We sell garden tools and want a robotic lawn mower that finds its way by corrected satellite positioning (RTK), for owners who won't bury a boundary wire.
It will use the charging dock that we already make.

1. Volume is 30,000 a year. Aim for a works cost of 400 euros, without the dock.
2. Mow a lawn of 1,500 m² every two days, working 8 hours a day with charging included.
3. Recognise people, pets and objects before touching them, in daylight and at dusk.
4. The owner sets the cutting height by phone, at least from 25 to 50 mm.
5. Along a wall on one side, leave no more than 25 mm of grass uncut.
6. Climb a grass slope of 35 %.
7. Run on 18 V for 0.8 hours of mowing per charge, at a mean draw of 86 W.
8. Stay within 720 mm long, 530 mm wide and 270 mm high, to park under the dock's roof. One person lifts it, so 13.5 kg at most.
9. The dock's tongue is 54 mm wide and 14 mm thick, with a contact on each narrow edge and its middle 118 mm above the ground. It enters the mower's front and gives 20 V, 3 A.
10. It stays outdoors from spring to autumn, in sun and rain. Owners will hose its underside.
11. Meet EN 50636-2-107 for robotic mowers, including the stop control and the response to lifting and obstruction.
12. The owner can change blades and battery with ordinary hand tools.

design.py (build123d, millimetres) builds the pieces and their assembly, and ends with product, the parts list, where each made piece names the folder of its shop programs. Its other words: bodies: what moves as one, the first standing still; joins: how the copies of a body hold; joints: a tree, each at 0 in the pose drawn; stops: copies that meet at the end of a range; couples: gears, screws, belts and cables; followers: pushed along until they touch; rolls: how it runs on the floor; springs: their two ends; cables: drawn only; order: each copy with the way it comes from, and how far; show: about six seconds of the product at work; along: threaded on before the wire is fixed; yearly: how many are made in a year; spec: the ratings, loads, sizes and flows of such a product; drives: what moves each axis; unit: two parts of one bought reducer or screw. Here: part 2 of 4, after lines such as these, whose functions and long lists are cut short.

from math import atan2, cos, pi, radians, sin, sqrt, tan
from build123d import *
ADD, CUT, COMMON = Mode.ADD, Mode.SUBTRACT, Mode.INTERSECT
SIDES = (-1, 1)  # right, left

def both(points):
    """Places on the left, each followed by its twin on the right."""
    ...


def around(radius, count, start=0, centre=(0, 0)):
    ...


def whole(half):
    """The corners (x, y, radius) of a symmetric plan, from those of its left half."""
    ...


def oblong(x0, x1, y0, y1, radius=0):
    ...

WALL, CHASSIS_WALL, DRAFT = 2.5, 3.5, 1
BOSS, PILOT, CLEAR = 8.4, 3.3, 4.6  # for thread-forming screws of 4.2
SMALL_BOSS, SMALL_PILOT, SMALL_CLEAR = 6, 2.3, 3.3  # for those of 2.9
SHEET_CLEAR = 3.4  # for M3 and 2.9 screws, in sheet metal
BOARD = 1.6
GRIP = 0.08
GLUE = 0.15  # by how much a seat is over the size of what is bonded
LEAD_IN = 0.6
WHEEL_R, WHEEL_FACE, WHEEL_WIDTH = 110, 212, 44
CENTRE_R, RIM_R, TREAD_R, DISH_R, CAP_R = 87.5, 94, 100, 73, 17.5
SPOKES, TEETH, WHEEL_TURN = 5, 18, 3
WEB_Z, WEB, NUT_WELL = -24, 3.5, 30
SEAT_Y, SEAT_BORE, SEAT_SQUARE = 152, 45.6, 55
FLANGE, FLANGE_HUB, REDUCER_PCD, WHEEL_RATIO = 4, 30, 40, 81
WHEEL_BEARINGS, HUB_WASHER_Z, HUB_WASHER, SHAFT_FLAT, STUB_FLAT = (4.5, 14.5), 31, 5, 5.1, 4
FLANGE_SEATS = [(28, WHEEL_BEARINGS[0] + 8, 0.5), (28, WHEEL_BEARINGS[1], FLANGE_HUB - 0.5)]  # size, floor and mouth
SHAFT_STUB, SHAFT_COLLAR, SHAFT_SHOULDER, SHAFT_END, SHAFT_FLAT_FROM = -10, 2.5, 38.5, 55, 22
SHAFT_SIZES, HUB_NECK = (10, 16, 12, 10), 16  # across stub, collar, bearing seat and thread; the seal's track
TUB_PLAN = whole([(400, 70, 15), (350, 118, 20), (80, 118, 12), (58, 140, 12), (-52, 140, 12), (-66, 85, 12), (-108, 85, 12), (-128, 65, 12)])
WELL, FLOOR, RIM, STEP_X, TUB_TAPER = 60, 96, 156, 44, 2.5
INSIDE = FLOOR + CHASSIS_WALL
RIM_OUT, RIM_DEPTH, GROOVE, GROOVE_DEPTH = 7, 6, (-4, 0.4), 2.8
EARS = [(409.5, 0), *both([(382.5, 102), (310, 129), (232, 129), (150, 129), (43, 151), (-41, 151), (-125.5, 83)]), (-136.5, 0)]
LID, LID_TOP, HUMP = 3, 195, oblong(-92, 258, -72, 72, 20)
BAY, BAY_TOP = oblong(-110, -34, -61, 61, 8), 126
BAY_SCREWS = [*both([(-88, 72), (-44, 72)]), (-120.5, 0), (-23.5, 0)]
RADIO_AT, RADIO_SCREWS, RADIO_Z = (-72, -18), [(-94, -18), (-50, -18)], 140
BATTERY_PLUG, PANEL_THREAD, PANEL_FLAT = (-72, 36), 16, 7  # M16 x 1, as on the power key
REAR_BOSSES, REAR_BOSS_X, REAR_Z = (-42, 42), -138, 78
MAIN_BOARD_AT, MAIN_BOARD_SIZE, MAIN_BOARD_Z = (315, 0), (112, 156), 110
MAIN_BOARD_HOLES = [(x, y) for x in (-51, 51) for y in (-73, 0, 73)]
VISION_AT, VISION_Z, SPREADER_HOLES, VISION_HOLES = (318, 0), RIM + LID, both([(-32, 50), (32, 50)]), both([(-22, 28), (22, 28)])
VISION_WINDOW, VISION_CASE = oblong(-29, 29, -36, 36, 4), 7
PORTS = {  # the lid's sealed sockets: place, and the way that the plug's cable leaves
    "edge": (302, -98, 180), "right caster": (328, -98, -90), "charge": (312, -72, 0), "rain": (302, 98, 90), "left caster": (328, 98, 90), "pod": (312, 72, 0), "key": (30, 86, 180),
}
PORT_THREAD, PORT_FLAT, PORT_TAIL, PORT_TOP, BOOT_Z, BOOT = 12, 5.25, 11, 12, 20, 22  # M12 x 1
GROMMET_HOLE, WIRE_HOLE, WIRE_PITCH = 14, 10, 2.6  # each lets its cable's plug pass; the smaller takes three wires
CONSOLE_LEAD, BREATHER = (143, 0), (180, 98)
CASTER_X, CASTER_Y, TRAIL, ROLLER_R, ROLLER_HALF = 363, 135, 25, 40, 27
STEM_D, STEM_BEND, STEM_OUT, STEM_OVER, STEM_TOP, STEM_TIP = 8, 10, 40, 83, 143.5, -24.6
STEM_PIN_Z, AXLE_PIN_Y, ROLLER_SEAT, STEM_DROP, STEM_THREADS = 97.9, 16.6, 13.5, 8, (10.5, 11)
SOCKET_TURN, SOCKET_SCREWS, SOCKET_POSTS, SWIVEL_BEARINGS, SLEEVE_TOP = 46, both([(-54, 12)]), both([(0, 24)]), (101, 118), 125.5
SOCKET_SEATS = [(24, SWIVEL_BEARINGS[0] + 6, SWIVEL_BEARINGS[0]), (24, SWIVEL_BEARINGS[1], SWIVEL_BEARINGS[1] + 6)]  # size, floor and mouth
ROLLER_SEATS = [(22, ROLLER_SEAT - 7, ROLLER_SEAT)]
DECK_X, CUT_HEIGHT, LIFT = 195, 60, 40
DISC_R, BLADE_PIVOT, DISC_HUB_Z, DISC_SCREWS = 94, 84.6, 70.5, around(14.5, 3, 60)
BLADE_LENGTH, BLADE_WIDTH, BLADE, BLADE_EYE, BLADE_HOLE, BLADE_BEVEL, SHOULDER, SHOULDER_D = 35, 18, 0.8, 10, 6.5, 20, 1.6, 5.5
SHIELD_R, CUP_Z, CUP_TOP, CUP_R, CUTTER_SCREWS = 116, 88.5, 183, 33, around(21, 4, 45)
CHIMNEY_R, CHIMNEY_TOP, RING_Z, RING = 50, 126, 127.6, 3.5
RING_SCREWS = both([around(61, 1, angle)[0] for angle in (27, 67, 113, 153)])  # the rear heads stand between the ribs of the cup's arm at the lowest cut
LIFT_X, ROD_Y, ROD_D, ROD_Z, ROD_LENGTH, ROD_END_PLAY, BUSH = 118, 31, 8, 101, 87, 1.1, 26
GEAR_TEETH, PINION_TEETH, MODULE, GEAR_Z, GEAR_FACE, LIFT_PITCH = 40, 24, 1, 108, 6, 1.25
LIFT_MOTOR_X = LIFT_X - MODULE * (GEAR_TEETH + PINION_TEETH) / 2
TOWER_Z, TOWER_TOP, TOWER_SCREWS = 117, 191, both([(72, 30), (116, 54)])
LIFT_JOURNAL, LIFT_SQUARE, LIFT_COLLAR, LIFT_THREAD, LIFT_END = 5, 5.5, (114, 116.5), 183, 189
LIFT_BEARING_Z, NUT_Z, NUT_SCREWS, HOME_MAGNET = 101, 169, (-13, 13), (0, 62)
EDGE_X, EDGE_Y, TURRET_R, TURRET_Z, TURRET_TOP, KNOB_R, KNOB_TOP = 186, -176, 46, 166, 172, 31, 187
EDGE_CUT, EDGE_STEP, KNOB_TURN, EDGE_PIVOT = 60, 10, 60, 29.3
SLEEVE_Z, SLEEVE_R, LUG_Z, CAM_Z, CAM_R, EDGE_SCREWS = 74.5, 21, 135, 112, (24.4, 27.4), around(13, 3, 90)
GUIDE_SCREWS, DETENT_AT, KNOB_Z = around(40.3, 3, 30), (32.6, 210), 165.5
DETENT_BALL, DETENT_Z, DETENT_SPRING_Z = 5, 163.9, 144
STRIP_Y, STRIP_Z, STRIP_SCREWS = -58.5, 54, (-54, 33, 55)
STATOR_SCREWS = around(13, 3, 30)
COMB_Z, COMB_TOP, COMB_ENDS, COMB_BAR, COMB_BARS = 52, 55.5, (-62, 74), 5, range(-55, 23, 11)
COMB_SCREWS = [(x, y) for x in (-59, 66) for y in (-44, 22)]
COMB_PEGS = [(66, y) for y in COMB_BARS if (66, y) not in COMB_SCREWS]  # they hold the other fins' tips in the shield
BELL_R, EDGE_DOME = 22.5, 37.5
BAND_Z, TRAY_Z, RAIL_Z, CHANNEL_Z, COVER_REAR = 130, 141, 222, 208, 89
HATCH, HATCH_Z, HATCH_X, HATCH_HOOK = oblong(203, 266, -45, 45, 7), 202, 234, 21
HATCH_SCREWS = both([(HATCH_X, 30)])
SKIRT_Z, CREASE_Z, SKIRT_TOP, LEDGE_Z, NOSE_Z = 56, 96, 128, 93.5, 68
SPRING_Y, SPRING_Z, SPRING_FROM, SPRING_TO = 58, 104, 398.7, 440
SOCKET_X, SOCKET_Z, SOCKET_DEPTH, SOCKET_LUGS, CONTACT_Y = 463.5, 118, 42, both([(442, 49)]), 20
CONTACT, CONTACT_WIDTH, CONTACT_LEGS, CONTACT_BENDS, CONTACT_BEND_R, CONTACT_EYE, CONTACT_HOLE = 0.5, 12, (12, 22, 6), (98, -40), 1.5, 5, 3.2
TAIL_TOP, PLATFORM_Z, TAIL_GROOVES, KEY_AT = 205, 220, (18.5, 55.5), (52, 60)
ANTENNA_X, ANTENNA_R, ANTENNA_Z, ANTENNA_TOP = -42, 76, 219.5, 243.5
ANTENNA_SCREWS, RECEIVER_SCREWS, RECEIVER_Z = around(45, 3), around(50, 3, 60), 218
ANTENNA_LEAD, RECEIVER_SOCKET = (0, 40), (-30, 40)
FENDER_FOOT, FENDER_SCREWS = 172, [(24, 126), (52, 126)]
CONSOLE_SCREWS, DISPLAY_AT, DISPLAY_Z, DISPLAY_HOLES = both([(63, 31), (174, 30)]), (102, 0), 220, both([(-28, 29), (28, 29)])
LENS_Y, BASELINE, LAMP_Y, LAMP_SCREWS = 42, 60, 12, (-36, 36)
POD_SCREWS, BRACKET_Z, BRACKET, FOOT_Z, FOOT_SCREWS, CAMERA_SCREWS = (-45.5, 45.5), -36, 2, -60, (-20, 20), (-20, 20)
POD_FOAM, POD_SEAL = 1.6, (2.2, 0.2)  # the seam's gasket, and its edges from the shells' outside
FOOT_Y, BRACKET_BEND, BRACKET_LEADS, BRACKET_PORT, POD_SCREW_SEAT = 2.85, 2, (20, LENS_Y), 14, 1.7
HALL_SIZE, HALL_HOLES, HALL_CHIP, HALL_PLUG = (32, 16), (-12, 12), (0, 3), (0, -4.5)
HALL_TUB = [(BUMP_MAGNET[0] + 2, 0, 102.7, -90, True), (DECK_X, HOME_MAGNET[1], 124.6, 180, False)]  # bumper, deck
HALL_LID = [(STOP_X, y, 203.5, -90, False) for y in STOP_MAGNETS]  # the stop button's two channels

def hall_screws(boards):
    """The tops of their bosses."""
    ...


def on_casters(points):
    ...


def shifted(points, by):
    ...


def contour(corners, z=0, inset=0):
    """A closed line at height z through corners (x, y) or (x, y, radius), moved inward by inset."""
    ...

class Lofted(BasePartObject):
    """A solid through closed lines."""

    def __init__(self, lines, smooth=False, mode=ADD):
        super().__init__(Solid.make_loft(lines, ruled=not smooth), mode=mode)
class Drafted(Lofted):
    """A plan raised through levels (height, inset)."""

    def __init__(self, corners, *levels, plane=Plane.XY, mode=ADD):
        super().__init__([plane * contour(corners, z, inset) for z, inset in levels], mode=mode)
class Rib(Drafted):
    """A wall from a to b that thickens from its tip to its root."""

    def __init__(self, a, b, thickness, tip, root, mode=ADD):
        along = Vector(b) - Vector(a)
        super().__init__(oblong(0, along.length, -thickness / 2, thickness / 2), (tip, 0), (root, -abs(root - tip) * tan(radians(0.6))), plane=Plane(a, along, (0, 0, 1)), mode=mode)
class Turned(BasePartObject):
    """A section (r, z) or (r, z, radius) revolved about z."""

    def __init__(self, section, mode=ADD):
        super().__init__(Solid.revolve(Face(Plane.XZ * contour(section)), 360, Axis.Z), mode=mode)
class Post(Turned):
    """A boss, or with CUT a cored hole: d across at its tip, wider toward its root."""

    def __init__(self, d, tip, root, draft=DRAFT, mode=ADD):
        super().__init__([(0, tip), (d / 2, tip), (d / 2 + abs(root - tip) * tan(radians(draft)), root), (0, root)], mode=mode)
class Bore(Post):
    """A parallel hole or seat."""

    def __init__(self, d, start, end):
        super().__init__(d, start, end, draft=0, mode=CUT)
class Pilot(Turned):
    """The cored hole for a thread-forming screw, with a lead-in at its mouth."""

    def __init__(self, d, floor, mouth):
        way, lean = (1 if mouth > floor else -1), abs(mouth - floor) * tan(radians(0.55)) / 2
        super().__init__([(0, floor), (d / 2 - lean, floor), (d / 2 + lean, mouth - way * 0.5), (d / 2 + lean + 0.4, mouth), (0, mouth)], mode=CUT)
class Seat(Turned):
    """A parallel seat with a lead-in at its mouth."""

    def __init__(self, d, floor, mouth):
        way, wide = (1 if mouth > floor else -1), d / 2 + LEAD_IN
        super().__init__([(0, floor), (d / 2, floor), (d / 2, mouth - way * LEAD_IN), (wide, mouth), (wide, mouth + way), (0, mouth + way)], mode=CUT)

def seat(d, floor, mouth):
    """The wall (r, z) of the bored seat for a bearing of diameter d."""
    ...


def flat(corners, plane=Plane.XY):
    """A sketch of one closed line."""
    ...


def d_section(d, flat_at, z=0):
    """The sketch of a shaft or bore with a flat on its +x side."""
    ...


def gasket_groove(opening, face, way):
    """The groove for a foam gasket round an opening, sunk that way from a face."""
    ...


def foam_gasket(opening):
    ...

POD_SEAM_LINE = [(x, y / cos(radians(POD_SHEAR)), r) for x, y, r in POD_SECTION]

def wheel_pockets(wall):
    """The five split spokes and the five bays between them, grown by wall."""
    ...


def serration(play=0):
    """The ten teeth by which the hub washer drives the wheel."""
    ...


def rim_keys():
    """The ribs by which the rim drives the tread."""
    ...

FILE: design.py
def make_wheel_centre():
    back = 2 - WHEEL_WIDTH
    with BuildPart() as room:
        Turned([(0, -4), (CENTRE_R - 3, -4), (CENTRE_R - 2.5, -7), (RIM_R - 3, -7, 1), (RIM_R - 2.3, back - 1), (0, back - 1)])
        add(wheel_pockets(WALL), mode=CUT)
        Post(2 * CAP_R + 0.4, WEB_Z - 4.5, 0, draft=0.6, mode=CUT)
        with PolarLocations(0, 2 * SPOKES):
            Rib((CAP_R - 1, 0), (RIM_R - 1.5, 0), 2, WEB_Z - 2, -2, mode=CUT)
    with BuildPart() as wheel:
        Turned([(0, 0), (CENTRE_R - 0.1, 0), (CENTRE_R, -4), (RIM_R, -4, 2), (RIM_R + 0.7, back), (0, back)])
        add(wheel_pockets(0), mode=CUT)
        add(room.part, mode=CUT)
        add(rim_keys())
        Post(2 * CAP_R - 0.2, 0.5, -7)
        Turned([(0, 1), (NUT_WELL / 2, 1), (NUT_WELL / 2 - 0.4, -0.5), (NUT_WELL / 2 - 0.4, -2), (NUT_WELL / 2, -2.3), (NUT_WELL / 2 - 0.4, WEB_Z + WEB), (0, WEB_Z + WEB)], mode=CUT)
        Drafted(serration(0.15), (WEB_Z - 5, -0.1), (WEB_Z, 0), mode=CUT)
        Seat(HUB_NECK + 0.1, WEB_Z + WEB + 1, WEB_Z)
    return wheel.part


def make_tread():
    back = 2 - WHEEL_WIDTH
    with BuildPart() as tread:
        Turned([(CENTRE_R - 0.1, 0), (TREAD_R - 0.4, 0, 1.5), (TREAD_R, -WHEEL_WIDTH / 2), (TREAD_R - 0.4, -WHEEL_WIDTH, 1.5), (RIM_R - 2.3, -WHEEL_WIDTH), (RIM_R - 2.3, back), (RIM_R + 0.7, back), (RIM_R, -4, 2), (CENTRE_R, -4)])
        with Locations(*[Pos(0, 0, z) * Rot(Z=360 / TEETH * (k + row / 2)) for row, z in enumerate((-7.4, -WHEEL_WIDTH / 2, 7.4 - WHEEL_WIDTH)) for k in range(TEETH)]):
            Lofted([Plane.YZ * contour(oblong(-half, half, -length, length), r) for r, half, length in ((TREAD_R - 2, 5.6, 7), (WHEEL_R - 0.1, 2.7, 5.6))])
        add(rim_keys(), mode=CUT)
    return tread.part


def make_hub_cap():
    skirt = NUT_WELL / 2 - 0.45
    with BuildPart() as cap:
        Turned([(0, 4), (CAP_R - 0.1, 4, 1.5), (CAP_R, 0.5), (skirt, 0.5), (skirt, -2.05), (skirt + 0.38, -2.35), (skirt + 0.38, -2.8), (skirt - 0.4, -5), (skirt - 1.4, -5), (skirt - 1.6, 1.8), (0, 1.8)])  # its bead snaps into the wheel
    return cap.part


def make_roller_half():
    """z along the axle, from the weld at the roller's middle."""
    floor = ROLLER_SEAT - 7
    with BuildPart() as half:
        lip = [(r, ROLLER_HALF - depth) for r, depth in ((14.15, 0), (14.1, 1.8), (12.6, 1.8), (12.6, 3.4), (13, 3.7), (12.9, 8))]  # the cap snaps behind it
        outside = [(ROLLER_R, 0), (ROLLER_R - 1.6, ROLLER_HALF, 14), *lip, (11.3, ROLLER_SEAT + 0.3), *seat(*ROLLER_SEATS[0])[::-1], (9, floor), (8.9, 2.2), (6.3, 1.2), (6.25, 0)]  # the inner rim centres the spacer
        inside = [(11.4, 0), (11.6, floor - 3), (13.6, floor - 2), (13.8, ROLLER_SEAT - 1), (15.5, ROLLER_HALF - 8.5), (15.7, ROLLER_HALF - 3), (ROLLER_R - 4.6, ROLLER_HALF - 3, 11), (ROLLER_R - 3, 0)]
        Turned(outside + inside)
        # a tongue on one side and a groove on the other locate two like halves for welding
        for start, half_width, depth, mode in ((10, 0.5, -1, ADD), (188, 0.6, 1.1, CUT)):
            middle = ROLLER_R - 1.55
            section = [(middle - half_width, 0), (middle - half_width + 0.1, depth), (middle + half_width - 0.1, depth), (middle + half_width, 0)]
            revolve(flat(section, Plane.XZ.rotated((0, 0, start))), Axis.Z, 2 * (90 - start % 180), mode=mode)
    return half.part


def make_roller_cap():
    with BuildPart() as cap:
        section = [(0, 0), (13.95, 0), (14, 1.8), (12.55, 1.8), (12.55, 3.45), (12.93, 3.75), (12.93, 4.2), (12.2, 6.4), (11.2, 6.4), (11, 1.8), (0, 1.8)]
        Turned([(r, ROLLER_HALF - depth) for r, depth in section])
    return cap.part


def make_knob():
    grip, roof = oblong(-7, 7, -26, 26, 3), TURRET_TOP - 1.5
    radius, angle = DETENT_AT
    with BuildPart() as knob:
        Turned([(0, TURRET_TOP + 1), (KNOB_R - 5, TURRET_TOP + 1), (KNOB_R - 0.1, TURRET_TOP - 0.3), (KNOB_R, TURRET_TOP - 2.9), (35.1, TURRET_TOP - 2.9), (35.2, KNOB_Z), (0, KNOB_Z)])
        Drafted(grip, (TURRET_TOP, -0.4), (KNOB_TOP - 1.5, 0.2), (KNOB_TOP, 1.7))
        Post(2 * CAM_R[1] + 0.6, roof, KNOB_Z - 1, mode=CUT)
        Drafted(grip, (roof - 1, 2), (KNOB_TOP - WALL, 2.6), mode=CUT)
        with Locations(*both([(-7.4, 25.6), (7.4, 25.6)])):  # they take the cam's two horns between them
            Drafted(oblong(-1.5, 1.5, -3, 3), (KNOB_Z + 0.5, 0.1), (roof + 0.5, 0))
        with PolarLocations(radius, 3, angle - KNOB_TURN, 3 * KNOB_TURN), Locations((0, 0, DETENT_Z - 0.1)):
            Sphere(DETENT_BALL / 2 + 0.1, rotation=(0, 90, 0), mode=CUT)
        with PolarLocations(0, 2, angle - KNOB_TURN - 10, 4 * (KNOB_TURN + 10)):
            Rib((29, 0), (34.8, 0), 3, KNOB_Z - 5, KNOB_Z + 0.5)  # end stops
    return knob.part


def make_pod_gasket():
    with BuildPart() as gasket:
        for inset, mode in zip(POD_SEAL[::-1], (ADD, CUT)):
            Drafted(POD_SEAM_LINE, (0, inset), (POD_FOAM, inset), mode=mode)
    return gasket.part


# ---------------------------------------------------------------- chassis


def on_seat(side):
    """z outward along the axle, from the face of the drive's seat."""
    return Pos(0, side * SEAT_Y, WHEEL_R) * Rot(X=-90 * side)


SEAT_SCREWS = both([(-SEAT_SQUARE / 2, SEAT_SQUARE / 2), (SEAT_SQUARE / 2, SEAT_SQUARE / 2)])


def tub_body(wall):
    with BuildPart() as body:
        Drafted(TUB_PLAN, (WELL + wall, TUB_TAPER + wall), (RIM + wall / 4, wall))
        Drafted(oblong(STEP_X - wall, 500, -200, 200), (WELL - 1, 1), (FLOOR + wall, 3), mode=CUT)
        Drafted(BAY, (WELL - 1, -0.6 - 0.8 * wall), (BAY_TOP + wall, 0.6 - 0.8 * wall), mode=CUT)
        with Locations((DECK_X, 0)):
            Post(2 * (CHIMNEY_R + wall), CHIMNEY_TOP, FLOOR - 1, mode=CUT)
    return body.part


def make_tub():
    with BuildPart() as tub:
        add(tub_body(0))
        Drafted(TUB_PLAN, (RIM - RIM_DEPTH, 0.2 - RIM_OUT), (RIM, -RIM_OUT))
        add(tub_body(CHASSIS_WALL), mode=CUT)
        with Locations(*EARS):
            Post(9.8, RIM - 14, RIM)
            Pilot(PILOT, RIM - 12, RIM)
        with BuildPart(mode=CUT):  # the seal's groove
            Drafted(TUB_PLAN, (RIM - GROOVE_DEPTH, GROOVE[0] + 0.05), (RIM + 1, GROOVE[0] - 0.05))
            Drafted(TUB_PLAN, (RIM - GROOVE_DEPTH, GROOVE[1] - 0.05), (RIM + 1, GROOVE[1] + 0.05), mode=CUT)
        # drive seats
        with Locations(*map(on_seat, SIDES)):
            Post(SEAT_BORE + 8.4, 0, -15)
            with Locations(*SEAT_SCREWS):
                Post(BOSS + 0.6, 0, -15)
                Pilot(PILOT, -13, 0)
            with PolarLocations(0, 4, 45):
                Rib((25, 0), (35.5, 0), 2.4, -0.5, -15)
            Post(SEAT_BORE - 0.3, -18, 0.5, draft=0.6, mode=CUT)
        with Locations(*[Pos(REAR_BOSS_X, y, REAR_Z) * Rot(Y=90) for y in REAR_BOSSES]):
            Post(BOSS, 0, 13.5)
            Pilot(PILOT, 12.5, 0)
        with Locations(*[Pos(SPRING_FROM, side * SPRING_Y, SPRING_Z) * Rot(Y=90) for side in SIDES]):
            Post(11, 0, -2)
            Post(7, 14, -1)
            Post(3, 0, 15, mode=CUT)
        # side skirts beside the cutter, and ribs on the floor
        for side in SIDES:
            Rib((STEP_X - 2, side * 113), (126, side * 113), 2.4, WELL + 0.5, FLOOR + 1)
            Rib((STEP_X + 1, side * 84), (322, side * 84), 2.2, INSIDE + 7, INSIDE - 1)
            Rib((-31, side * 45), (STEP_X - 0.5, side * 45), 2.2, WELL + 20, WELL + 2)
        for x, half in ((274, 114.5), (304, 114.5), (346, 76)):
            Rib((x, -half), (x, half), 2.2, INSIDE + 5, INSIDE - 1)
        # blind bosses, screwed from outside
        for places, face in ((BAY_SCREWS, WELL), (on_casters(SOCKET_SCREWS), FLOOR)):
            with Locations(*places):
                Post(BOSS, face + 16, face + 2)
                Pilot(PILOT, face + 13.5, face)
        # bosses inside
        for places, top in ((TOWER_SCREWS, TOWER_Z), (shifted(RING_SCREWS, (DECK_X, 0)), RING_Z)):
            with Locations(*places):
                Post(BOSS, top, INSIDE - 1)
                Pilot(PILOT, INSIDE, top)
        small = [(x, y, MAIN_BOARD_Z, INSIDE) for x, y in shifted(MAIN_BOARD_HOLES, MAIN_BOARD_AT)] + [(*spot, INSIDE) for spot in hall_screws(HALL_TUB[1:])] + [(x, y, RADIO_Z, BAY_TOP + CHASSIS_WALL) for x, y in RADIO_SCREWS]
        for top, root in sorted({spot[2:] for spot in small}):
            with Locations(*[spot[:2] for spot in small if spot[2:] == (top, root)]):
                Post(SMALL_BOSS - 0.3, top, root - 1, draft=0.6)
                Pilot(SMALL_PILOT, max(root - 0.7, top - 16), top)
        with Locations(*hall_screws(HALL_TUB[:1])):  # so low that their bosses go on under the floor
            Post(SMALL_BOSS, 0, -4)
            Post(SMALL_BOSS, -8.5, -4)
            Pilot(SMALL_PILOT, -7, 0)
        with Locations((LIFT_MOTOR_X, 0)):  # it keeps the pinion on its shaft
            Post(3.6, GEAR_Z - 0.6, INSIDE - 1)
        with Locations(*both([(LIFT_X, ROD_Y)])):
            Post(13, CUP_TOP - BUSH - LIFT, INSIDE - 1)
            Seat(ROD_D - GRIP, ROD_Z, CUP_TOP - BUSH - LIFT)
        with Locations((LIFT_X, 0)):
            Post(21.5, LIFT_BEARING_Z + 5, INSIDE - 1)
            Seat(16.1, LIFT_BEARING_Z, LIFT_BEARING_Z + 5)  # the 625 bearing (16 x 5) slips in with the lead screw
            Bore(12.5, INSIDE, LIFT_BEARING_Z + 1)
        extrude(Pos(BATTERY_PLUG) * d_section(PANEL_THREAD + 0.3, PANEL_FLAT + 0.1, BAY_TOP - 1), CHASSIS_WALL + 2, dir=(0, 0, 1), mode=CUT)
    return tub.part


def make_lid_seal():
    """Sponge cord of 4 x 4, as it lies in its groove."""
    with BuildPart() as seal:
        for inset, mode in ((GROOVE[0] + 0.2, ADD), (GROOVE[1] - 0.2, CUT)):
            Drafted(TUB_PLAN, (0, inset), (4, inset), mode=mode)
    return seal.part


def make_lid():
    top = RIM + LID
    with BuildPart() as lid:
        Drafted(TUB_PLAN, (RIM, -RIM_OUT), (top, 0.1 - RIM_OUT))
        with Locations(*EARS):
            Post(12.9, top, RIM)
        Drafted(HUMP, (top - 1, -3), (LID_TOP - 3, 0), (LID_TOP, 3))
        with BuildPart():  # the lip that centres it in the tub
            Drafted(TUB_PLAN, (RIM - 5, CHASSIS_WALL + 0.7), (RIM + 1, CHASSIS_WALL + 0.3))
            Drafted(TUB_PLAN, (RIM - 5, CHASSIS_WALL + 2.5), (RIM + 1, CHASSIS_WALL + 2.7), mode=CUT)
        for x in (275, 362):
            Rib((x, -100), (x, 100), 2.2, RIM - 5, RIM + 1)
        Drafted(HUMP, (RIM - 1, -0.2), (LID_TOP - 4.2, 2.9), (LID_TOP - LID, 4.2), mode=CUT)
        # blind bosses for the covers: place, top, and the wall that they stand on
        for places, head, wall in ((shifted(ANTENNA_SCREWS, (ANTENNA_X, 0)), TAIL_TOP - WALL, LID_TOP), (HATCH_SCREWS, HATCH_Z - WALL, LID_TOP), (both(FENDER_SCREWS), FENDER_FOOT, top)):
            with Locations(*places):
                Post(BOSS, head, wall - 1)
                Post(BOSS, min(head - 14.5, wall - LID - 0.5), wall - 1)
                Pilot(PILOT, head - 12.2, head)
        for side in SIDES:  # the fenders' feet lie on these ribs
            for y, end in ((118, 72), (143.5, 52)):
                Rib((16, side * y), (end, side * y), 2, FENDER_FOOT, top - 1)
        with Locations(*[spot[:2] for spot in hall_screws(HALL_LID)]):
            Post(SMALL_BOSS, HALL_LID[0][2], LID_TOP - 1)
            Pilot(SMALL_PILOT, LID_TOP, HALL_LID[0][2])
        with Locations(VISION_AT):  # the window that the heat spreader closes
            Drafted(VISION_WINDOW, (RIM - 5, -2.1), (RIM + 1, -2.3))
            Drafted(VISION_WINDOW, (RIM - 6, -0.15), (top + 1, 0), mode=CUT)
            with Locations(*SPREADER_HOLES):
                Post(SMALL_BOSS, top - 9.5, RIM + 1)
                Pilot(SMALL_PILOT, top - 7.5, top)
        with Locations(*EARS):
            Bore(CLEAR, RIM - 1, top + 1)
        with Locations(*CONSOLE_SCREWS):
            Bore(CLEAR, LID_TOP - 4, LID_TOP + 1)
        for x, y, turn in PORTS.values():
            extrude(Pos(x, y) * Rot(Z=turn) * d_section(PORT_THREAD + 0.2, PORT_FLAT + 0.1, RIM - 1), LID + 2, dir=(0, 0, 1), mode=CUT)
        with Locations(BREATHER):
            Bore(GROMMET_HOLE, RIM - 1, top + 1)
        with Locations(*shifted([ANTENNA_LEAD], (ANTENNA_X, 0)), CONSOLE_LEAD):
            Bore(GROMMET_HOLE, LID_TOP - 4, LID_TOP + 1)
    return lid.part


def make_battery_cover():
    plan = whole([(-18, 8, 4), (-24, 14, 4), (-24, 78, 6), (-104, 78, 6), (-119, 63, 6), (-119, 14, 4), (-125.3, 8, 4)])
    with BuildPart() as cover:
        Drafted(plan, (WELL - CHASSIS_WALL, 0.08), (WELL, 0))
        add(gasket_groove(BAY, WELL, -1), mode=CUT)
        for y in (-45, -15, 15, 45):  # the ribs stiffen it both ways, and press the battery home
            Rib((-105, y), (-39, y), 2.2, WELL + 4, WELL - 1)
        for x in (-105, -39):
            Rib((x, -55), (x, 55), 2.2, WELL + 4, WELL - 1)
        with Locations(*BAY_SCREWS):
            Bore(CLEAR, WELL - 5, WELL + 1)
    return cover.part


def make_battery_gasket():
    return foam_gasket(BAY)


def make_nose_socket():
    """It takes the dock's tongue; z points forward."""
    mouth, lug = oblong(-42, 42, -16, 16, 3), SKIRT_TOP - SOCKET_Z
    throat = oblong(-32, 32, -11.5, 11.5, 3)
    with BuildPart() as socket:
        Lofted([contour(mouth, 0), contour(mouth, -2, 0.1), contour(throat, -16), contour(throat, -SOCKET_DEPTH, 0.5)])
        Drafted(oblong(-41.5, 41.5, LEDGE_Z + 2 - SOCKET_Z, -14), (-2, 0.1), (0, 0))
        Drafted(oblong(-55, 55, lug - WALL, lug), (-32, 0.15), (-5.5, -0.1))
        Drafted(oblong(-41.9, 41.9, lug - WALL, lug), (-6, -0.09), (-0.5, -0.15))
        Lofted([contour(mouth, 0.1, 2), contour(throat, -15, WALL), contour(throat, WALL - SOCKET_DEPTH, WALL + 0.4)], mode=CUT)
        with Locations(*[Pos(y, lug + 1, x - SOCKET_X - 7) * Rot(X=90) for x, y in SOCKET_LUGS]):
            Drafted(oblong(-CLEAR / 2, CLEAR / 2, -9.3, 9.3, 2.2), (0, 0), (5, 0), mode=CUT)
        with Locations(*[(side * CONTACT_Y, 0) for side in SIDES]):
            Bore(3.2, -SOCKET_DEPTH - 1, 4 - SOCKET_DEPTH)
    return socket.part


def bent_strip(legs, bends, radius, thickness):
    """The section (x, z) of a strip that starts along x on z = 0; legs are its flat lengths, and a positive bend turns it up."""
    place, under, over = Pos(), [(0, 0, 0)], [(0, thickness, 0)]
    for leg, bend in zip(legs, [*bends, 0]):
        middle = (radius + thickness / 2) * tan(radians(abs(bend)) / 2)
        place *= Pos(leg + middle, thickness / 2)
        for line, side in ((under, -1), (over, 1)):
            corner = (place * Pos(-side * thickness / 2 * tan(radians(bend) / 2), side * thickness / 2)).position
            line.append((corner.X, corner.Y, bend and radius + thickness * (side * bend < 0)))
        place *= Rot(Z=bend) * Pos(middle, -thickness / 2)
    return under + over[::-1]


def make_contact():
    with BuildPart() as contact:
        extrude(flat(bent_strip(CONTACT_LEGS, CONTACT_BENDS, CONTACT_BEND_R, CONTACT), Plane.XZ), CONTACT_WIDTH / 2, both=True)
        with Locations((CONTACT_EYE, 0)):
            Bore(CONTACT_HOLE, -1, 1)
    return contact.part


SPREADER, SPREADER_BASE, SPREADER_TAP = oblong(-38, 38, -56, 56, 4), 3, (2.5, 8, 6)  # drill, its depth and the thread's
FINS, FIN, FIN_TOP, FIN_DRAFT = range(-44, 45, 8), 1.6, 27, 1.5


def make_heat_spreader():
    """It closes the lid's window: the vision computer hangs under it, and its fins stand in the open air under the hood."""
    drill, deep, thread = SPREADER_TAP
    with BuildPart() as fins:
        with Locations(*[(0, y) for y in FINS]):
            Drafted(oblong(-35, 35, -FIN / 2, FIN / 2), (SPREADER_BASE, -(FIN_TOP - SPREADER_BASE) * tan(radians(FIN_DRAFT))), (FIN_TOP, 0))
        extrude(flat([(6, FIN_TOP + 1), (40, FIN_TOP + 1), (40, 6)], Plane.XZ), 60, both=True, mode=CUT)  # room for the pod's seat
    with BuildPart() as sink:
        Drafted(SPREADER, (0, 0), (SPREADER_BASE, 0.1))
        add(fins.part)
        add(gasket_groove(VISION_WINDOW, 0, 1), mode=CUT)
        with Locations(*SPREADER_HOLES):
            Bore(SHEET_CLEAR, -1, SPREADER_BASE + 1)
        with Locations(*VISION_HOLES):
            Post(7, deep + 2, SPREADER_BASE - 1, draft=FIN_DRAFT)
            Turned([(0, -1), (1.5, -1), (1.5, thread), (drill / 2, thread), (drill / 2, deep - 0.3 * drill), (0, deep)], mode=CUT)  # M3, blind
    return sink.part


def make_spreader_gasket():
    return foam_gasket(VISION_WINDOW)


BRACKET_LEGS, BRACKET_HALVES, BRACKET_NECK = (31, 47), (27, 50.5), 27.5  # flat lengths and half widths of foot and upright; the height at which it widens
BRACKET_FACE = BRACKET_LEGS[0] + BRACKET_BEND + BRACKET


def make_camera_bracket():
    """It carries the stereo module and draws off its heat; x runs from the foot's end to the upright, z up the upright."""
    face, (narrow, wide) = BRACKET_FACE, BRACKET_HALVES
    with BuildPart() as bracket:
        extrude(flat(bent_strip(BRACKET_LEGS, [90], BRACKET_BEND, BRACKET), Plane.XZ), wide, both=True)
        for side in SIDES:
            extrude(flat(oblong(side * narrow, side * 60, -10, BRACKET_NECK, 2), Plane.YZ.offset(-1)), face + 2, dir=(1, 0, 0), mode=CUT)
        with Locations((face - BRACKET_Z + FOOT_Z, 0)):
            Bore(BRACKET_PORT, -1, 3)
            with Locations(*[(0, y) for y in FOOT_SCREWS]):
                Bore(PILOT, -1, 3)
        with Locations(*[Pos(face, y, LENS_Y - FOOT_Y) * Rot(Y=90) for y in POD_SCREWS + CAMERA_SCREWS]):
            Bore(SHEET_CLEAR, -3, 1)
        with Locations(*[Pos(face, 0, y - FOOT_Y) * Rot(Y=90) for y in BRACKET_LEADS]):
            Bore(BRACKET_PORT, -3, 1)
    return bracket.part


# ---------------------------------------------------------------- wheel drives and casters


def make_drive_flange():
    inner, outer = WHEEL_BEARINGS
    with BuildPart() as flange:
        Drafted(oblong(-34, 34, -34, 34, 6), (0, 0), (FLANGE + 3, 0.2))
        Drafted(oblong(-34, 34, -34, 34, 6), (FLANGE, 2.1), (FLANGE + 4, 2), mode=CUT)
        Post(33.4, FLANGE_HUB, FLANGE - 1, draft=0.6)
        with PolarLocations(0, 4):
            Lofted([contour(oblong(15.5, 32.5, -1.4, 1.4), FLANGE - 1), contour(oblong(15.5, 17.5, -1, 1), FLANGE_HUB - 4)])
        # seats for two 6001 bearings (28 x 8), the reducer's pilot and a 16 x 28 x 7 shaft seal
        Turned([(0, -1), (14.5, -1), (14.5, 0), *seat(*FLANGE_SEATS[0])[::-1], (12.4, inner + 8), (12.6, outer), *seat(*FLANGE_SEATS[1]), (14.5, FLANGE_HUB), (0, FLANGE_HUB)], mode=CUT)
        Turned([(23.7, -1), (26.5, -1), (26.4, 1.5), (23.8, 1.5)], mode=CUT)  # O-ring 48 x 2
        with Locations(*SEAT_SCREWS):
            Bore(CLEAR, -1, FLANGE + 1)
        with Locations(*around(REDUCER_PCD / 2, 4, 45)):
            Bore(3.3, -1, FLANGE + 1)
    return flange.part


def make_wheel_shaft():
    stub, collar, seat, thread = (d / 2 for d in SHAFT_SIZES)
    with BuildPart() as shaft:
        Turned([(0, SHAFT_STUB), (stub - 0.5, SHAFT_STUB), (stub, SHAFT_STUB + 0.5), (stub, SHAFT_COLLAR), (collar, SHAFT_COLLAR), (collar, WHEEL_BEARINGS[0]), (seat, WHEEL_BEARINGS[0]),
                (seat, SHAFT_SHOULDER - 0.5), (seat - 0.5, SHAFT_SHOULDER), (thread, SHAFT_SHOULDER), (thread, SHAFT_END - 1), (thread - 1, SHAFT_END), (0, SHAFT_END)])  # M10
        for level, start, end in ((STUB_FLAT, SHAFT_STUB - 1, SHAFT_COLLAR - 1), (SHAFT_FLAT, SHAFT_FLAT_FROM, SHAFT_SHOULDER + 1)):
            Drafted(oblong(level, 10, -10, 10), (start, 0), (end, 0), mode=CUT)
    return shaft.part


HUB_WASHER_BORE = (12.06, SHAFT_FLAT + 0.05)


def make_hub_washer():
    with BuildPart() as washer:
        Drafted(serration(), (HUB_WASHER_Z, 0), (HUB_WASHER_Z + HUB_WASHER, 0))
        Post(HUB_NECK, WHEEL_BEARINGS[1] + 8, HUB_WASHER_Z + HUB_WASHER + WEB, draft=0)  # the seal runs on the inner neck; the outer one centres the wheel and bears the nut
        extrude(d_section(*HUB_WASHER_BORE), 40, dir=(0, 0, 1), mode=CUT)
    return washer.part

def make_caster_socket():
    foot, (lower, upper) = FLOOR - CHASSIS_WALL, SWIVEL_BEARINGS
    plan = whole([(17, 10, 8), (5, 30, 5), (-7, 30, 5), (-61, 18, 6)])
    with BuildPart() as socket:
        Drafted(plan, (foot - 3, 0.15), (FLOOR, 0))
        Drafted(plan, (foot - 4, 2.1), (foot, 2.2), mode=CUT)
        Post(29.4, upper + 6.5, foot + 1, draft=0.6)
        with Locations(*SOCKET_POSTS):
            Post(BOSS, TRAY_Z - WALL, foot + 1, draft=0.6)
            Pilot(PILOT, TRAY_Z - 16, TRAY_Z - WALL)
            Post(4.2, TRAY_Z - 18.5, foot - 1, draft=0.6, mode=CUT)
        with PolarLocations(0, 2, 90):
            Rib((13.5, 0), (21, 0), 2, upper + 4, FLOOR - 1)
        Lofted([contour(oblong(-21, -13.5, -1.3, 1.3), FLOOR - 1), contour(oblong(-15.5, -13.5, -1, 1), upper)])
        # seats for two 6901 bearings (24 x 6)
        Turned([(0, foot - 1), (12.4, foot - 1), (12.2, lower - 0.4), *seat(*SOCKET_SEATS[0])[::-1], (10.7, lower + 6), (10.8, upper), *seat(*SOCKET_SEATS[1]), (12.5, upper + 6.6), (0, upper + 6.6)], mode=CUT)
        with Locations(*SOCKET_SCREWS):
            Bore(CLEAR, foot - 1, FLOOR + 1)
    return socket.part


SLEEVE_SIZES, SLEEVE_FOOT = (8.1, 12.04, 15.4), SWIVEL_BEARINGS[0] + 0.4  # bore, outside, collar; it hangs by its collar on the upper bearing


def make_swivel_sleeve():
    shoulder, (bore, outside, collar) = SWIVEL_BEARINGS[1] + 6, (d / 2 for d in SLEEVE_SIZES)
    with BuildPart() as sleeve:
        Turned([(bore, SLEEVE_FOOT), (outside - 0.5, SLEEVE_FOOT), (outside, SLEEVE_FOOT + 0.5), (outside, shoulder), (collar, shoulder), (collar, SLEEVE_TOP), (bore, SLEEVE_TOP)])
    return sleeve.part


def stem_points(side):
    """The corners of the caster stem, from the axle's tip to the top; it climbs on the roller's inner side."""
    return [(-TRAIL, -side * STEM_TIP, ROLLER_R), (-TRAIL, -side * STEM_OUT, ROLLER_R), (0, -side * STEM_OUT, STEM_OVER), (0, 0, STEM_OVER), (0, 0, STEM_TOP)]


def stem_holes(side):
    """Place, outward way and size; the upper one lies across the travel, where a kerb's bending stress is nil."""
    return [((0, 0, STEM_PIN_Z), (0, side, 0), 3), ((-TRAIL, -side * AXLE_PIN_Y, ROLLER_R), (1, 0, 0), 3)]


def caster_stem(side):
    points = stem_points(side)
    with BuildPart() as stem:
        with BuildLine() as path:
            FilletPolyline(*points, radius=STEM_BEND)
        with BuildSketch(Plane(origin=points[0], z_dir=(0, -side, 0))):
            Circle(STEM_D / 2)
        sweep(path=path.line)
        chamfer([stem.faces().sort_by_distance(end)[0].edge() for end in (points[0], points[-1])], LEAD_IN)
        for place, way, d in stem_holes(side):
            with Locations(Plane(origin=place, z_dir=way).location):
                Bore(d, -5, 5)
    return stem.part


def make_left_stem():
    return caster_stem(1)


def make_right_stem():
    return caster_stem(-1)


# ---------------------------------------------------------------- main cutter and lift


BUSH_BORE = ROD_D + 0.15  # reamed
ROD_POCKET, ROD_FLOAT = ROD_D + 0.1, 0.6


def rod_slot(width):
    """The left rod locates the cup and the tower; the right one stands in slots, and keeps them from turning."""
    return oblong(-width / 2, width / 2, -width / 2 - ROD_FLOAT, width / 2 + ROD_FLOAT, ROD_D / 2)


def make_motor_cup():
    rear, plate, foot = LIFT_X - DECK_X, CUP_TOP - 3, CUP_TOP - BUSH
    arm = whole([(0, 30, 0), (rear + 6, 38.3, 10), (rear - 9, 38.3, 7)])
    with BuildPart() as cup:
        Drafted(arm, (CUP_TOP - 11, 0.3), (CUP_TOP, 0))
        Drafted(arm, (CUP_TOP - 12, 2.4), (plate, 2.6), mode=CUT)
        for side in SIDES:
            Rib((rear + 4, side * 21), (-22, side * 21), 2.2, CUP_TOP - 11, plate + 1)
        Post(2 * CUP_R, CUP_Z, CUP_TOP, draft=0.7)
        Post(21, CUP_Z - 4.5, CUP_Z + 1)
        with Locations((rear, 0)), PolarLocations(ROD_Y, 2, 90):
            Post(13, foot, plate + 1)
        with Locations((rear, ROD_Y)):
            Seat(BUSH_BORE, CUP_TOP + 1, foot)
        with Locations((rear, -ROD_Y)):
            Drafted(rod_slot(BUSH_BORE), (foot - LEAD_IN, -2 * LEAD_IN), (foot + LEAD_IN, 0), (CUP_TOP + 1, 0), mode=CUT)
        with Locations((rear, 0)):
            with Locations(*[(0, y) for y in NUT_SCREWS]):
                Post(SMALL_BOSS, NUT_Z + WALL, plate + 1)
                Pilot(SMALL_PILOT, plate + 0.5, NUT_Z + WALL)
            Bore(13.4, plate - 1, CUP_TOP + 1)
        Drafted(oblong(-6, 6, 28, HOME_MAGNET[1] + 6, 4), (plate, 0.1), (CUP_TOP, 0))
        with Locations(HOME_MAGNET):
            Post(9.5, CUP_TOP - 11, plate + 1)
            Bore(6 + GLUE, CUP_TOP - 12, CUP_TOP - 8)
            Post(4, plate, CUP_TOP - 9, mode=CUT)
        Post(2 * CUP_R - 6, CUP_Z + 3, CUP_TOP + 1, draft=0.7, mode=CUT)
        Seat(16, CUP_Z + 0.5, CUP_Z - 4.5)  # shaft seal 8 x 16 x 5
        Bore(12, CUP_Z, CUP_Z + 4)
        with Locations(*CUTTER_SCREWS):
            Bore(CLEAR, CUP_Z - 1, CUP_Z + 4)
            Bore(7.8, CUP_Z + 1.8, CUP_Z + 4)  # O-ring 4.5 x 1.5, under the motor's face
    return cup.part


FLANKS, FLANK_RISE, FOLD_R, BELLOWS_LIP, BEAD = 12, 3, (37.3, 46.8), 1.6, 1.4  # the flanks are 120 long in all, and span 76 at the lowest cut


def make_bellows():
    """A bead on each lip lies in a groove of what clamps it."""
    folds = [(FOLD_R[k % 2], RING_Z - 2 - FLANK_RISE * k) for k in range(FLANKS + 1)]
    inside, outside = ([(r + side * 1.65, z, 0.5 * (0 < k < FLANKS)) for k, (r, z) in enumerate(folds)] for side in (-1, 1))
    under = CUP_Z - BELLOWS_LIP
    upper = [(55, RING_Z - 2), (55, RING_Z), (53.6, RING_Z), (53.4, RING_Z + BEAD), (51.4, RING_Z + BEAD), (51.2, RING_Z), (inside[0][0], RING_Z)]
    lower = [(34.8, CUP_Z), (28, CUP_Z), (28.1, under - BEAD), (30.4, under - BEAD), (30.6, under), (37, under)]
    with BuildPart() as bellows:
        Turned([*upper, *inside, *lower, *outside[::-1]])
    return bellows.part


def make_bellows_ring():
    with BuildPart() as ring:
        Post(111, RING_Z + RING, RING_Z)
        with Locations(*RING_SCREWS):
            Post(15, RING_Z + RING, RING_Z)
            Bore(CLEAR, RING_Z - 1, RING_Z + RING + 1)
        Post(88, RING_Z - 1, RING_Z + RING + 1, mode=CUT)
        Turned([(50.9, RING_Z - 1), (53.9, RING_Z - 1), (53.6, RING_Z + BEAD), (51.2, RING_Z + BEAD)], mode=CUT)
    return ring.part


def make_deck_shield():
    top, gutter = CUP_Z - 8, CUP_Z - BELLOWS_LIP - BEAD
    with BuildPart() as shield:
        outside = [(11, CUP_Z), (27.4, CUP_Z), (27.8, gutter), (30.7, gutter), (30.9, CUP_Z - 1.3), (41, CUP_Z - 1.3, 3), (62, top, 8), (SHIELD_R - 0.6, top, 5), (SHIELD_R, CUT_HEIGHT + 2)]
        inside = [(SHIELD_R - WALL, CUT_HEIGHT + 2), (SHIELD_R - WALL - 0.6, top - WALL, 2.5), (61.6, top - WALL, 8), (40.6, CUP_Z - 3.8, 3), (33.5, CUP_Z - 3.8), (32.7, gutter - 2.2), (25.8, gutter - 2.2), (25.4, CUP_Z - WALL), (11, CUP_Z - WALL)]
        Turned(outside + inside)
        with PolarLocations(0, 8, 22.5):
            Rib((62.5, 0), (108, 0), 2, top + 5, top - 1)
        with Locations(*CUTTER_SCREWS):
            Bore(CLEAR, CUP_Z - 4, CUP_Z + 1)
    return shield.part


BLADE_SEAT = CUT_HEIGHT + BLADE + 0.4
INSERT_D, INSERT_LENGTH, INSERT_HEAD, INSERT_BOSS = 6.3, 7.4, (7.9, 0.8), 10.6  # it goes in from behind and ends flush, so that the screw's shoulder seats on brass
INSERT_RELIEF = 2  # plain at its mouth, for the run-out of the screw's thread
DISC_HUB, HUB_BORE, HUB_TOP = (40, 5, 15), (8.05, 3.55), 83  # flange, its thickness and neck; bore and flat


def make_main_disc():
    with BuildPart() as disc:
        under = [(2.3, DISC_HUB_Z - WALL), (24, DISC_HUB_Z - WALL, 8), (56, BLADE_SEAT, 15), (DISC_R - 0.15, BLADE_SEAT, 3), (DISC_R, BLADE_SEAT + 7)]
        over = [(DISC_R - WALL, BLADE_SEAT + 7), (DISC_R - WALL - 0.2, BLADE_SEAT + WALL), (56.3, BLADE_SEAT + WALL, 15), (24.3, DISC_HUB_Z, 8), (2.3, DISC_HUB_Z)]
        Turned(under + over)
        with Locations(*around(BLADE_PIVOT, 3)):
            Post(INSERT_BOSS, BLADE_SEAT + INSERT_LENGTH, BLADE_SEAT + 1)
            Bore(INSERT_D - GRIP, BLADE_SEAT - 1, BLADE_SEAT + INSERT_LENGTH + 1)
        with Locations(*DISC_SCREWS):
            Bore(4.5, DISC_HUB_Z - 4, DISC_HUB_Z + 1)
    return disc.part


def make_disc_hub():
    flange, thick, neck = DISC_HUB
    with BuildPart() as hub:
        Post(flange, DISC_HUB_Z, DISC_HUB_Z + thick, draft=0)
        Post(neck, DISC_HUB_Z, HUB_TOP, draft=0)
        extrude(d_section(*HUB_BORE), 90, dir=(0, 0, 1), mode=CUT)
        with Locations(*DISC_SCREWS):
            Bore(4, DISC_HUB_Z - 1, DISC_HUB_Z + 6)  # M4
    return hub.part


def make_blade():
    """Both long edges cut; the pivot is the origin."""
    half, run = BLADE_WIDTH / 2, BLADE / tan(radians(BLADE_BEVEL))
    with BuildPart() as blade:
        extrude(flat([(-half, 0), (half, 0), (half - run, BLADE), (run - half, BLADE)], Plane.YZ.offset(-BLADE_EYE)), BLADE_LENGTH, dir=(1, 0, 0))
        Bore(BLADE_HOLE, -1, 2)
    return blade.part


BLADE_SCREW_HEAD, BLADE_SCREW_SOCKET, BLADE_SCREW_NECK, BLADE_SCREW_LENGTH = (10, 2.8), (3, 2), 2.8, 8.8


def make_blade_screw():
    across, high = BLADE_SCREW_HEAD
    with BuildPart() as screw:
        Turned([(0, high), (across / 2, high, 1), (across / 2, 0), (SHOULDER_D / 2, 0), (SHOULDER_D / 2, -SHOULDER), (2, -SHOULDER), (2, -BLADE_SCREW_LENGTH), (0, -BLADE_SCREW_LENGTH)])  # M4
        with BuildSketch(Plane.XY.offset(high)):
            RegularPolygon(BLADE_SCREW_SOCKET[0] / 2, 6, major_radius=False)
        extrude(amount=-BLADE_SCREW_SOCKET[1], mode=CUT)
    return screw.part


def make_lift_tower():
    plan, floor = oblong(102, 140, -42.5, 42.5, 4), ROD_Z + ROD_LENGTH + ROD_END_PLAY
    with BuildPart() as tower:
        Drafted(oblong(66, 140, -60, 60, 6), (TOWER_Z, 0), (TOWER_Z + 3, 0.1))
        Drafted(plan, (TOWER_Z + 1, -1.2), (TOWER_TOP, 0))
        for y in (-20, 20):
            Lofted([contour(oblong(70, 102.5, y - 1.4, y + 1.4), TOWER_Z + 2), contour(oblong(100, 103, y - 0.9, y + 0.9), 170)])
        Drafted(oblong(102, 150, -42.5, 42.5, 4), (TOWER_Z - 1, 1.8), (TOWER_TOP - 3, 3), mode=CUT)
        Drafted(oblong(128, 160, -70, 70), (TOWER_Z - 1, 1.3), (TOWER_TOP + 1, 0), mode=CUT)
        with Locations(*both([(LIFT_X, ROD_Y)])):
            Post(13, CUP_TOP, TOWER_TOP - 2)
        with Locations((LIFT_X, ROD_Y)):
            Turned([(0, CUP_TOP - 1), (5, CUP_TOP - 1), (ROD_POCKET / 2, CUP_TOP + LEAD_IN), (ROD_POCKET / 2, floor), (0, floor)], mode=CUT)
        with Locations((LIFT_X, -ROD_Y)):
            Drafted(rod_slot(ROD_POCKET), (CUP_TOP - 1, -1), (CUP_TOP + LEAD_IN, 0), (floor, 0), mode=CUT)
        with Locations((LIFT_X, 0)):
            Post(10, LIFT_THREAD + 0.4, TOWER_TOP - 2)
            Bore(5.2, LIFT_THREAD, TOWER_TOP + 1)
        with Locations((LIFT_MOTOR_X, 0)):
            Bore(7.1, TOWER_Z - 1, TOWER_Z + 4)
            with Locations((0, -8.5), (0, 8.5)):
                Bore(3.3, TOWER_Z - 1, TOWER_Z + 4)
        with Locations(*TOWER_SCREWS):
            Bore(CLEAR, TOWER_Z - 1, TOWER_Z + 4)
    return tower.part


def make_guide_rod():
    with BuildPart() as rod:
        Post(ROD_D, 0, ROD_LENGTH, draft=0)
        chamfer(rod.edges().filter_by(GeomType.CIRCLE), LEAD_IN)
    return rod.part


def make_lead_screw():
    (low, high), pin = LIFT_COLLAR, LIFT_JOURNAL / 2
    with BuildPart() as screw:
        Turned([(0, LIFT_BEARING_Z), (pin - LEAD_IN, LIFT_BEARING_Z), (pin, LIFT_BEARING_Z + LEAD_IN), (pin, low), (5, low), (5, high), (3.6, high), (3.6, high + 1.9), (4, high + 1.9), (4, LIFT_THREAD), (pin, LIFT_THREAD),
                (pin, LIFT_END - LEAD_IN), (pin - LEAD_IN, LIFT_END), (0, LIFT_END)])  # M8
        Drafted(oblong(-LIFT_SQUARE / 2, LIFT_SQUARE / 2, -LIFT_SQUARE / 2, LIFT_SQUARE / 2), (LIFT_BEARING_Z + 5, 0), (low, 0))
    return screw.part


def make_lift_nut():
    with BuildPart() as nut:
        Drafted(oblong(-6.9, 6.9, -17, 17, 5), (NUT_Z, 0), (NUT_Z + WALL, 0.05))
        Post(12.8, CUP_TOP - 1, NUT_Z + 1)
        Bore(8, NUT_Z - 1, CUP_TOP)  # M8
        with Locations(*[(0, y) for y in NUT_SCREWS]):
            Bore(SMALL_CLEAR, NUT_Z - 1, NUT_Z + 4)
    return nut.part


def gear_outline(teeth, backlash=0.15):
    """The sketch of an involute spur gear of 20 degrees, with a tooth on +x."""
    pitch = MODULE * teeth / 2
    base, root, tip = pitch * cos(radians(20)), pitch - 1.25 * MODULE, pitch + MODULE

    def involute(r):
        roll = sqrt(max(r * r / base / base - 1, 0))
        return roll - atan2(roll, 1)

    def point(r, k, side):
        angle = 2 * pi * k / teeth + side * ((pi * MODULE - backlash) / 4 / pitch + involute(pitch) - involute(r))
        return r * cos(angle), r * sin(angle)

    edges = []
    for k in range(teeth):
        rising, falling = ([point(r, k, side) for r in (root, pitch, tip)] for side in (-1, 1))
        edges += [Edge.make_three_point_arc(*rising), Edge.make_line(rising[2], falling[2]), Edge.make_three_point_arc(*falling[::-1]), Edge.make_line(falling[0], point(root, k + 1, -1))]
    return Face(Wire(edges))


def make_lift_gear():
    with BuildPart() as gear:
        extrude(gear_outline(GEAR_TEETH), GEAR_FACE, dir=(0, 0, 1))
        Turned([(6, GEAR_FACE + 1), (6.1, WALL), (16.2, WALL), (16.3, GEAR_FACE + 1)], mode=CUT)
        Drafted(oblong(-LIFT_SQUARE / 2, LIFT_SQUARE / 2, -LIFT_SQUARE / 2, LIFT_SQUARE / 2), (-1, 0.03), (GEAR_FACE + 1, 0.03), mode=CUT)
    return gear.part


def make_lift_pinion():
    with BuildPart() as pinion:
        extrude(gear_outline(PINION_TEETH), GEAR_FACE, dir=(0, 0, 1))
        Turned([(4.5, GEAR_FACE + 1), (4.6, WALL), (8.2, WALL), (8.3, GEAR_FACE + 1)], mode=CUT)
        extrude(d_section(3.95, 1.48, -1), GEAR_FACE + 2, dir=(0, 0, 1), mode=CUT)
    return pinion.part


# ---------------------------------------------------------------- edge cutter


def make_edge_guide():
    radius, angle = DETENT_AT
    with BuildPart() as guide:
        Turned([(20.9, CAM_Z - 20), (23.4, CAM_Z - 20), (23.7, CAM_Z - 3), (42.9, CAM_Z - 3), (43, CAM_Z), (24.1, CAM_Z), (23.5, LUG_Z + 22), (21.55, LUG_Z + 22)])
        with Locations(*GUIDE_SCREWS):
            Post(12.6, BAND_Z, CAM_Z - 3)
            Post(8.6, BAND_Z - WALL, CAM_Z - 4, mode=CUT)
            Bore(CLEAR, BAND_Z - 3, BAND_Z + 1)
        with Locations(*around(radius, 1, angle)):
            Post(8.2, KNOB_Z - 1, CAM_Z - 1, draft=0.55)
            Post(DETENT_BALL, DETENT_SPRING_Z, KNOB_Z, draft=0.55, mode=CUT)
            Post(4.4, DETENT_SPRING_Z - 2, CAM_Z - 4, draft=0.6, mode=CUT)
        Drafted(oblong(-26, 26, -3.2, 3.2), (LUG_Z - EDGE_STEP - 0.5, 0), (LUG_Z + 23, -0.35), mode=CUT)  # slots for the sleeve's lugs
    return guide.part


def make_edge_cam():
    """Two helical ramps carry the sleeve's lugs; two horns reach up into the knob."""
    inner, outer = CAM_R
    top = TURRET_TOP - 1.7
    with BuildPart() as cam:
        Turned([(inner, CAM_Z), (outer, CAM_Z), (outer - 0.55, top), (inner + 0.55, top)])
        with PolarLocations(0, 2):
            stations = [Rot(Z=angle) * Pos(0, 0, LUG_Z - 0.2 + EDGE_STEP * angle / KNOB_TURN) * Rot(X=-angle / 100) for angle in range(-77, 78, 11)]
            Lofted([station * (Plane.XZ * contour(oblong(inner - 1, outer + 1, 0, 52))) for station in stations], smooth=True, mode=CUT)
    return cam.part


def make_edge_sleeve():
    top = LUG_Z + 6
    with BuildPart() as sleeve:
        Turned([(0, SLEEVE_Z - 3), (7.8, SLEEVE_Z - 3), (7.9, SLEEVE_Z), (SLEEVE_R - 0.62, SLEEVE_Z), (SLEEVE_R, top), (0, top)])
        extrude(flat([(-2.95, LUG_Z, 2.9), (2.95, LUG_Z, 2.9), (3, top), (-3, top)], Plane.YZ), CAM_R[1], both=True)
        Drafted(oblong(-25.4, 25.4, -1.1, 1.1), (LUG_Z + 2.2, 0.1), (top + 1, 0), mode=CUT)
        Post(36.4, SLEEVE_Z + 3, top + 1, draft=0.55, mode=CUT)
        Seat(12, SLEEVE_Z + 1, SLEEVE_Z - 3)  # shaft seal 6 x 12 x 4
        Bore(9, SLEEVE_Z, SLEEVE_Z + 4)
        with Locations(*STATOR_SCREWS, *EDGE_SCREWS):
            Bore(3.3, SLEEVE_Z - 1, SLEEVE_Z + 4)
    return sleeve.part


STRIP_HOLES_Z = STRIP_Z + 7


def make_edge_shield():
    outer = STRIP_Y - WALL
    with BuildPart() as shield:
        Drafted([(112, outer), (112, -44, 8), (56, 54, 25), (-64, 54, 30), (-64, outer)], (SLEEVE_Z - WALL, 0), (SLEEVE_Z, 0.05))
        extrude(flat([(-63.5, SLEEVE_Z - 1), (-63, STRIP_Z), (95, STRIP_Z), (111, STRIP_Z + 8), (111.5, SLEEVE_Z - 1)], Plane.XZ.offset(-outer)), WALL, dir=(0, 1, 0))
        extrude(flat([(STRIP_Y - 0.3, STRIP_Z), (STRIP_Y + 1, STRIP_Z), (STRIP_Y, SLEEVE_Z - WALL)], Plane.YZ), 120, both=True, mode=CUT)
        for x in STRIP_SCREWS:
            Drafted(oblong(x - 2.8, x + 2.8, STRIP_Y - 1.5, STRIP_Y + 6), (STRIP_HOLES_Z - 3, 0), (SLEEVE_Z - 1, -0.2))
        with Locations(*[Pos(x, outer, STRIP_HOLES_Z) * Rot(X=90) for x in STRIP_SCREWS]):
            Pilot(SMALL_PILOT, -7.6, 0)
        Bore(16.2, SLEEVE_Z - 4, SLEEVE_Z + 1)
        with Locations(*EDGE_SCREWS):
            Bore(3.3, SLEEVE_Z - 4, SLEEVE_Z + 1)
        with Locations(*STATOR_SCREWS):  # their heads clock the shield
            Bore(6, SLEEVE_Z - 4, SLEEVE_Z + 1)
        with Locations(*COMB_SCREWS):
            Post(SMALL_BOSS, SLEEVE_Z + 7.5, SLEEVE_Z - 1)
            Pilot(SMALL_PILOT, SLEEVE_Z + 5.5, SLEEVE_Z - WALL)
        with Locations(*COMB_PEGS):
            Bore(2.8, SLEEVE_Z - 4, SLEEVE_Z + 1)
    return shield.part


def make_finger_strip():
    with BuildPart() as strip:
        Drafted(oblong(-63, 70, STRIP_Z, SLEEVE_Z - 3, 4), (0, 0), (WALL, 0.1))
        with Locations(*[(x, STRIP_HOLES_Z) for x in STRIP_SCREWS]):
            Bore(SMALL_CLEAR, -1, 4)
    return strip.part


def make_edge_comb():
    """Bars under the blades, a wall behind them and fins before them let grass in and keep fingers out; the blades are changed at its open inner side."""
    (rear, front), roof, half = COMB_ENDS, SLEEVE_Z - WALL, COMB_BAR / 2
    outer, inner, opening = COMB_BARS[0], COMB_BARS[-1], BELL_R + 2
    with BuildPart() as comb:
        with Locations(*[(0, y) for y in COMB_BARS]):
            Drafted(oblong(rear, front, -half, half), (COMB_Z, 0), (COMB_TOP, 0.08))
            Rib((front - 13, 0), (front - 0.5, 0), 2.2, roof, COMB_TOP - 1)
        with Locations(*COMB_PEGS):
            Post(2.1, roof + 2, roof - 1)
        Rib((rear, outer - 2), (rear, inner + 2), 2, roof, COMB_Z)
        Drafted(oblong(-opening - 4, opening + 4, COMB_BARS[2], inner), (COMB_Z, 0), (COMB_TOP, 0.08))
        Drafted(oblong(-opening, opening, -opening, 60, 20), (COMB_Z - 1, 0), (COMB_TOP + 1, -0.1), mode=CUT)
        with Locations(*COMB_SCREWS):
            Post(10, roof, COMB_Z, draft=0.7)
            Post(6.2, roof - WALL, COMB_Z - 1, draft=0.7, mode=CUT)
            Bore(SMALL_CLEAR, roof - WALL - 1, roof + 1)
    return comb.part


EDGE_SEAT, EDGE_SHAFT_END, EDGE_HUB_TOP, EDGE_HUB_FLOOR = EDGE_CUT + BLADE + 0.4, 53, 67, 3


def make_edge_disc():
    """The blades hang under its flange; the ribbed bell round its hub fills the comb's opening."""
    with BuildPart() as room:
        Turned([(5.8, EDGE_DOME - 1), (BELL_R - 2.2, EDGE_DOME - 1), (BELL_R - 2.4, COMB_TOP - WALL), (6, COMB_TOP - WALL)])
        with PolarLocations(0, 3, 0, 180):
            Rib((-BELL_R, 0), (BELL_R, 0), 1.4, EDGE_DOME - 1, COMB_TOP, mode=CUT)
    with BuildPart() as disc:
        bell = [(0, EDGE_DOME), (8, EDGE_DOME, 10), (BELL_R - 0.2, EDGE_DOME + 3.5), (BELL_R, COMB_TOP), (6, COMB_TOP, 1.5)]
        Turned([*bell, (6, EDGE_SEAT, 1.5), (39, EDGE_SEAT), (38.9, EDGE_SEAT + WALL), (6, EDGE_SEAT + WALL, 1.5), (5.9, EDGE_HUB_TOP), (0, EDGE_HUB_TOP)])
        add(room.part, mode=CUT)
        Lofted([d_section(6 + play, 2.5 + play / 2, z).wire() for play, z in ((-GRIP, EDGE_SHAFT_END), (-GRIP, EDGE_SHAFT_END + 3), (0.16, EDGE_HUB_TOP + 1))], mode=CUT)
        Post(6.4, EDGE_SHAFT_END - EDGE_HUB_FLOOR, EDGE_DOME - 1, mode=CUT)
        Bore(SHEET_CLEAR, EDGE_DOME, EDGE_SHAFT_END + 1)
        with Locations(*around(EDGE_PIVOT, 2)):
            Post(INSERT_BOSS, EDGE_SEAT + INSERT_LENGTH, EDGE_SEAT + 1)
            Bore(INSERT_D - GRIP, EDGE_SEAT - 1, EDGE_SEAT + INSERT_LENGTH + 1)
    return disc.part


# ---------------------------------------------------------------- boards

DISPLAY_SIZE, LAMP_BOARD_SIZE = (64, 66), (83, 14)


def bare_board(size, holes):
    with BuildPart() as board:
        with BuildSketch():
            Rectangle(*size)
            with Locations(*holes):
                Circle(1.6, mode=CUT)
        extrude(amount=BOARD)
    return board.part


def make_main_board():
    return bare_board(MAIN_BOARD_SIZE, MAIN_BOARD_HOLES)


def make_display_board():
    return bare_board(DISPLAY_SIZE, DISPLAY_HOLES)


def make_hall_board():
    return bare_board(HALL_SIZE, [(x, 0) for x in HALL_HOLES])


def make_lamp_board():
    return bare_board(LAMP_BOARD_SIZE, [(x, 0) for x in LAMP_SCREWS])


# ---------------------------------------------------------------- bought parts


def make_screw(d, length, tapping=True):
    """A pan head with a cross recess: thread-forming, or ISO 7045."""
    across, high = (1.9 * d, 0.83 * d) if tapping else {3: (5.6, 2.4), 4: (8, 3.1)}[d]
    point = [(d / 2, 0.8 * d - length), (0.1 * d, -length)] if tapping else [(d / 2, 0.12 * d - length), (0.39 * d, -length)]
    with BuildPart() as screw:
        Turned([(0, high), (0.3 * across, high), (across / 2, 0.55 * high), (across / 2, 0), (d / 2, 0), *point, (0, -length)])
        with PolarLocations(0, 2, 0, 180):
            Lofted([contour(oblong(-reach, reach, -0.1 * d, 0.1 * d), z) for reach, z in ((0.15 * d, 0.3 * high), (0.5 * d, high + 0.1))], mode=CUT)
    return screw.part


def make_spring(outer, wire, length):
    return make_ring(outer - 2 * wire, outer, length)


def make_ring(bore, outside, height):
    """A washer, spacer, insert, bearing ring, pin or magnet, standing on z = 0."""
    with BuildPart() as ring:
        Turned(oblong(bore / 2, outside / 2, 0, height))
    return ring.part


def make_insert():
    across, high = INSERT_HEAD
    with BuildPart() as insert:
        Turned([(2, 0), (INSERT_D / 2, 0), (INSERT_D / 2, INSERT_LENGTH), (across / 2, INSERT_LENGTH), (across / 2, INSERT_LENGTH + high), (2, INSERT_LENGTH + high)])  # M4
        Bore(4.1, 0, INSERT_RELIEF)
    return insert.part
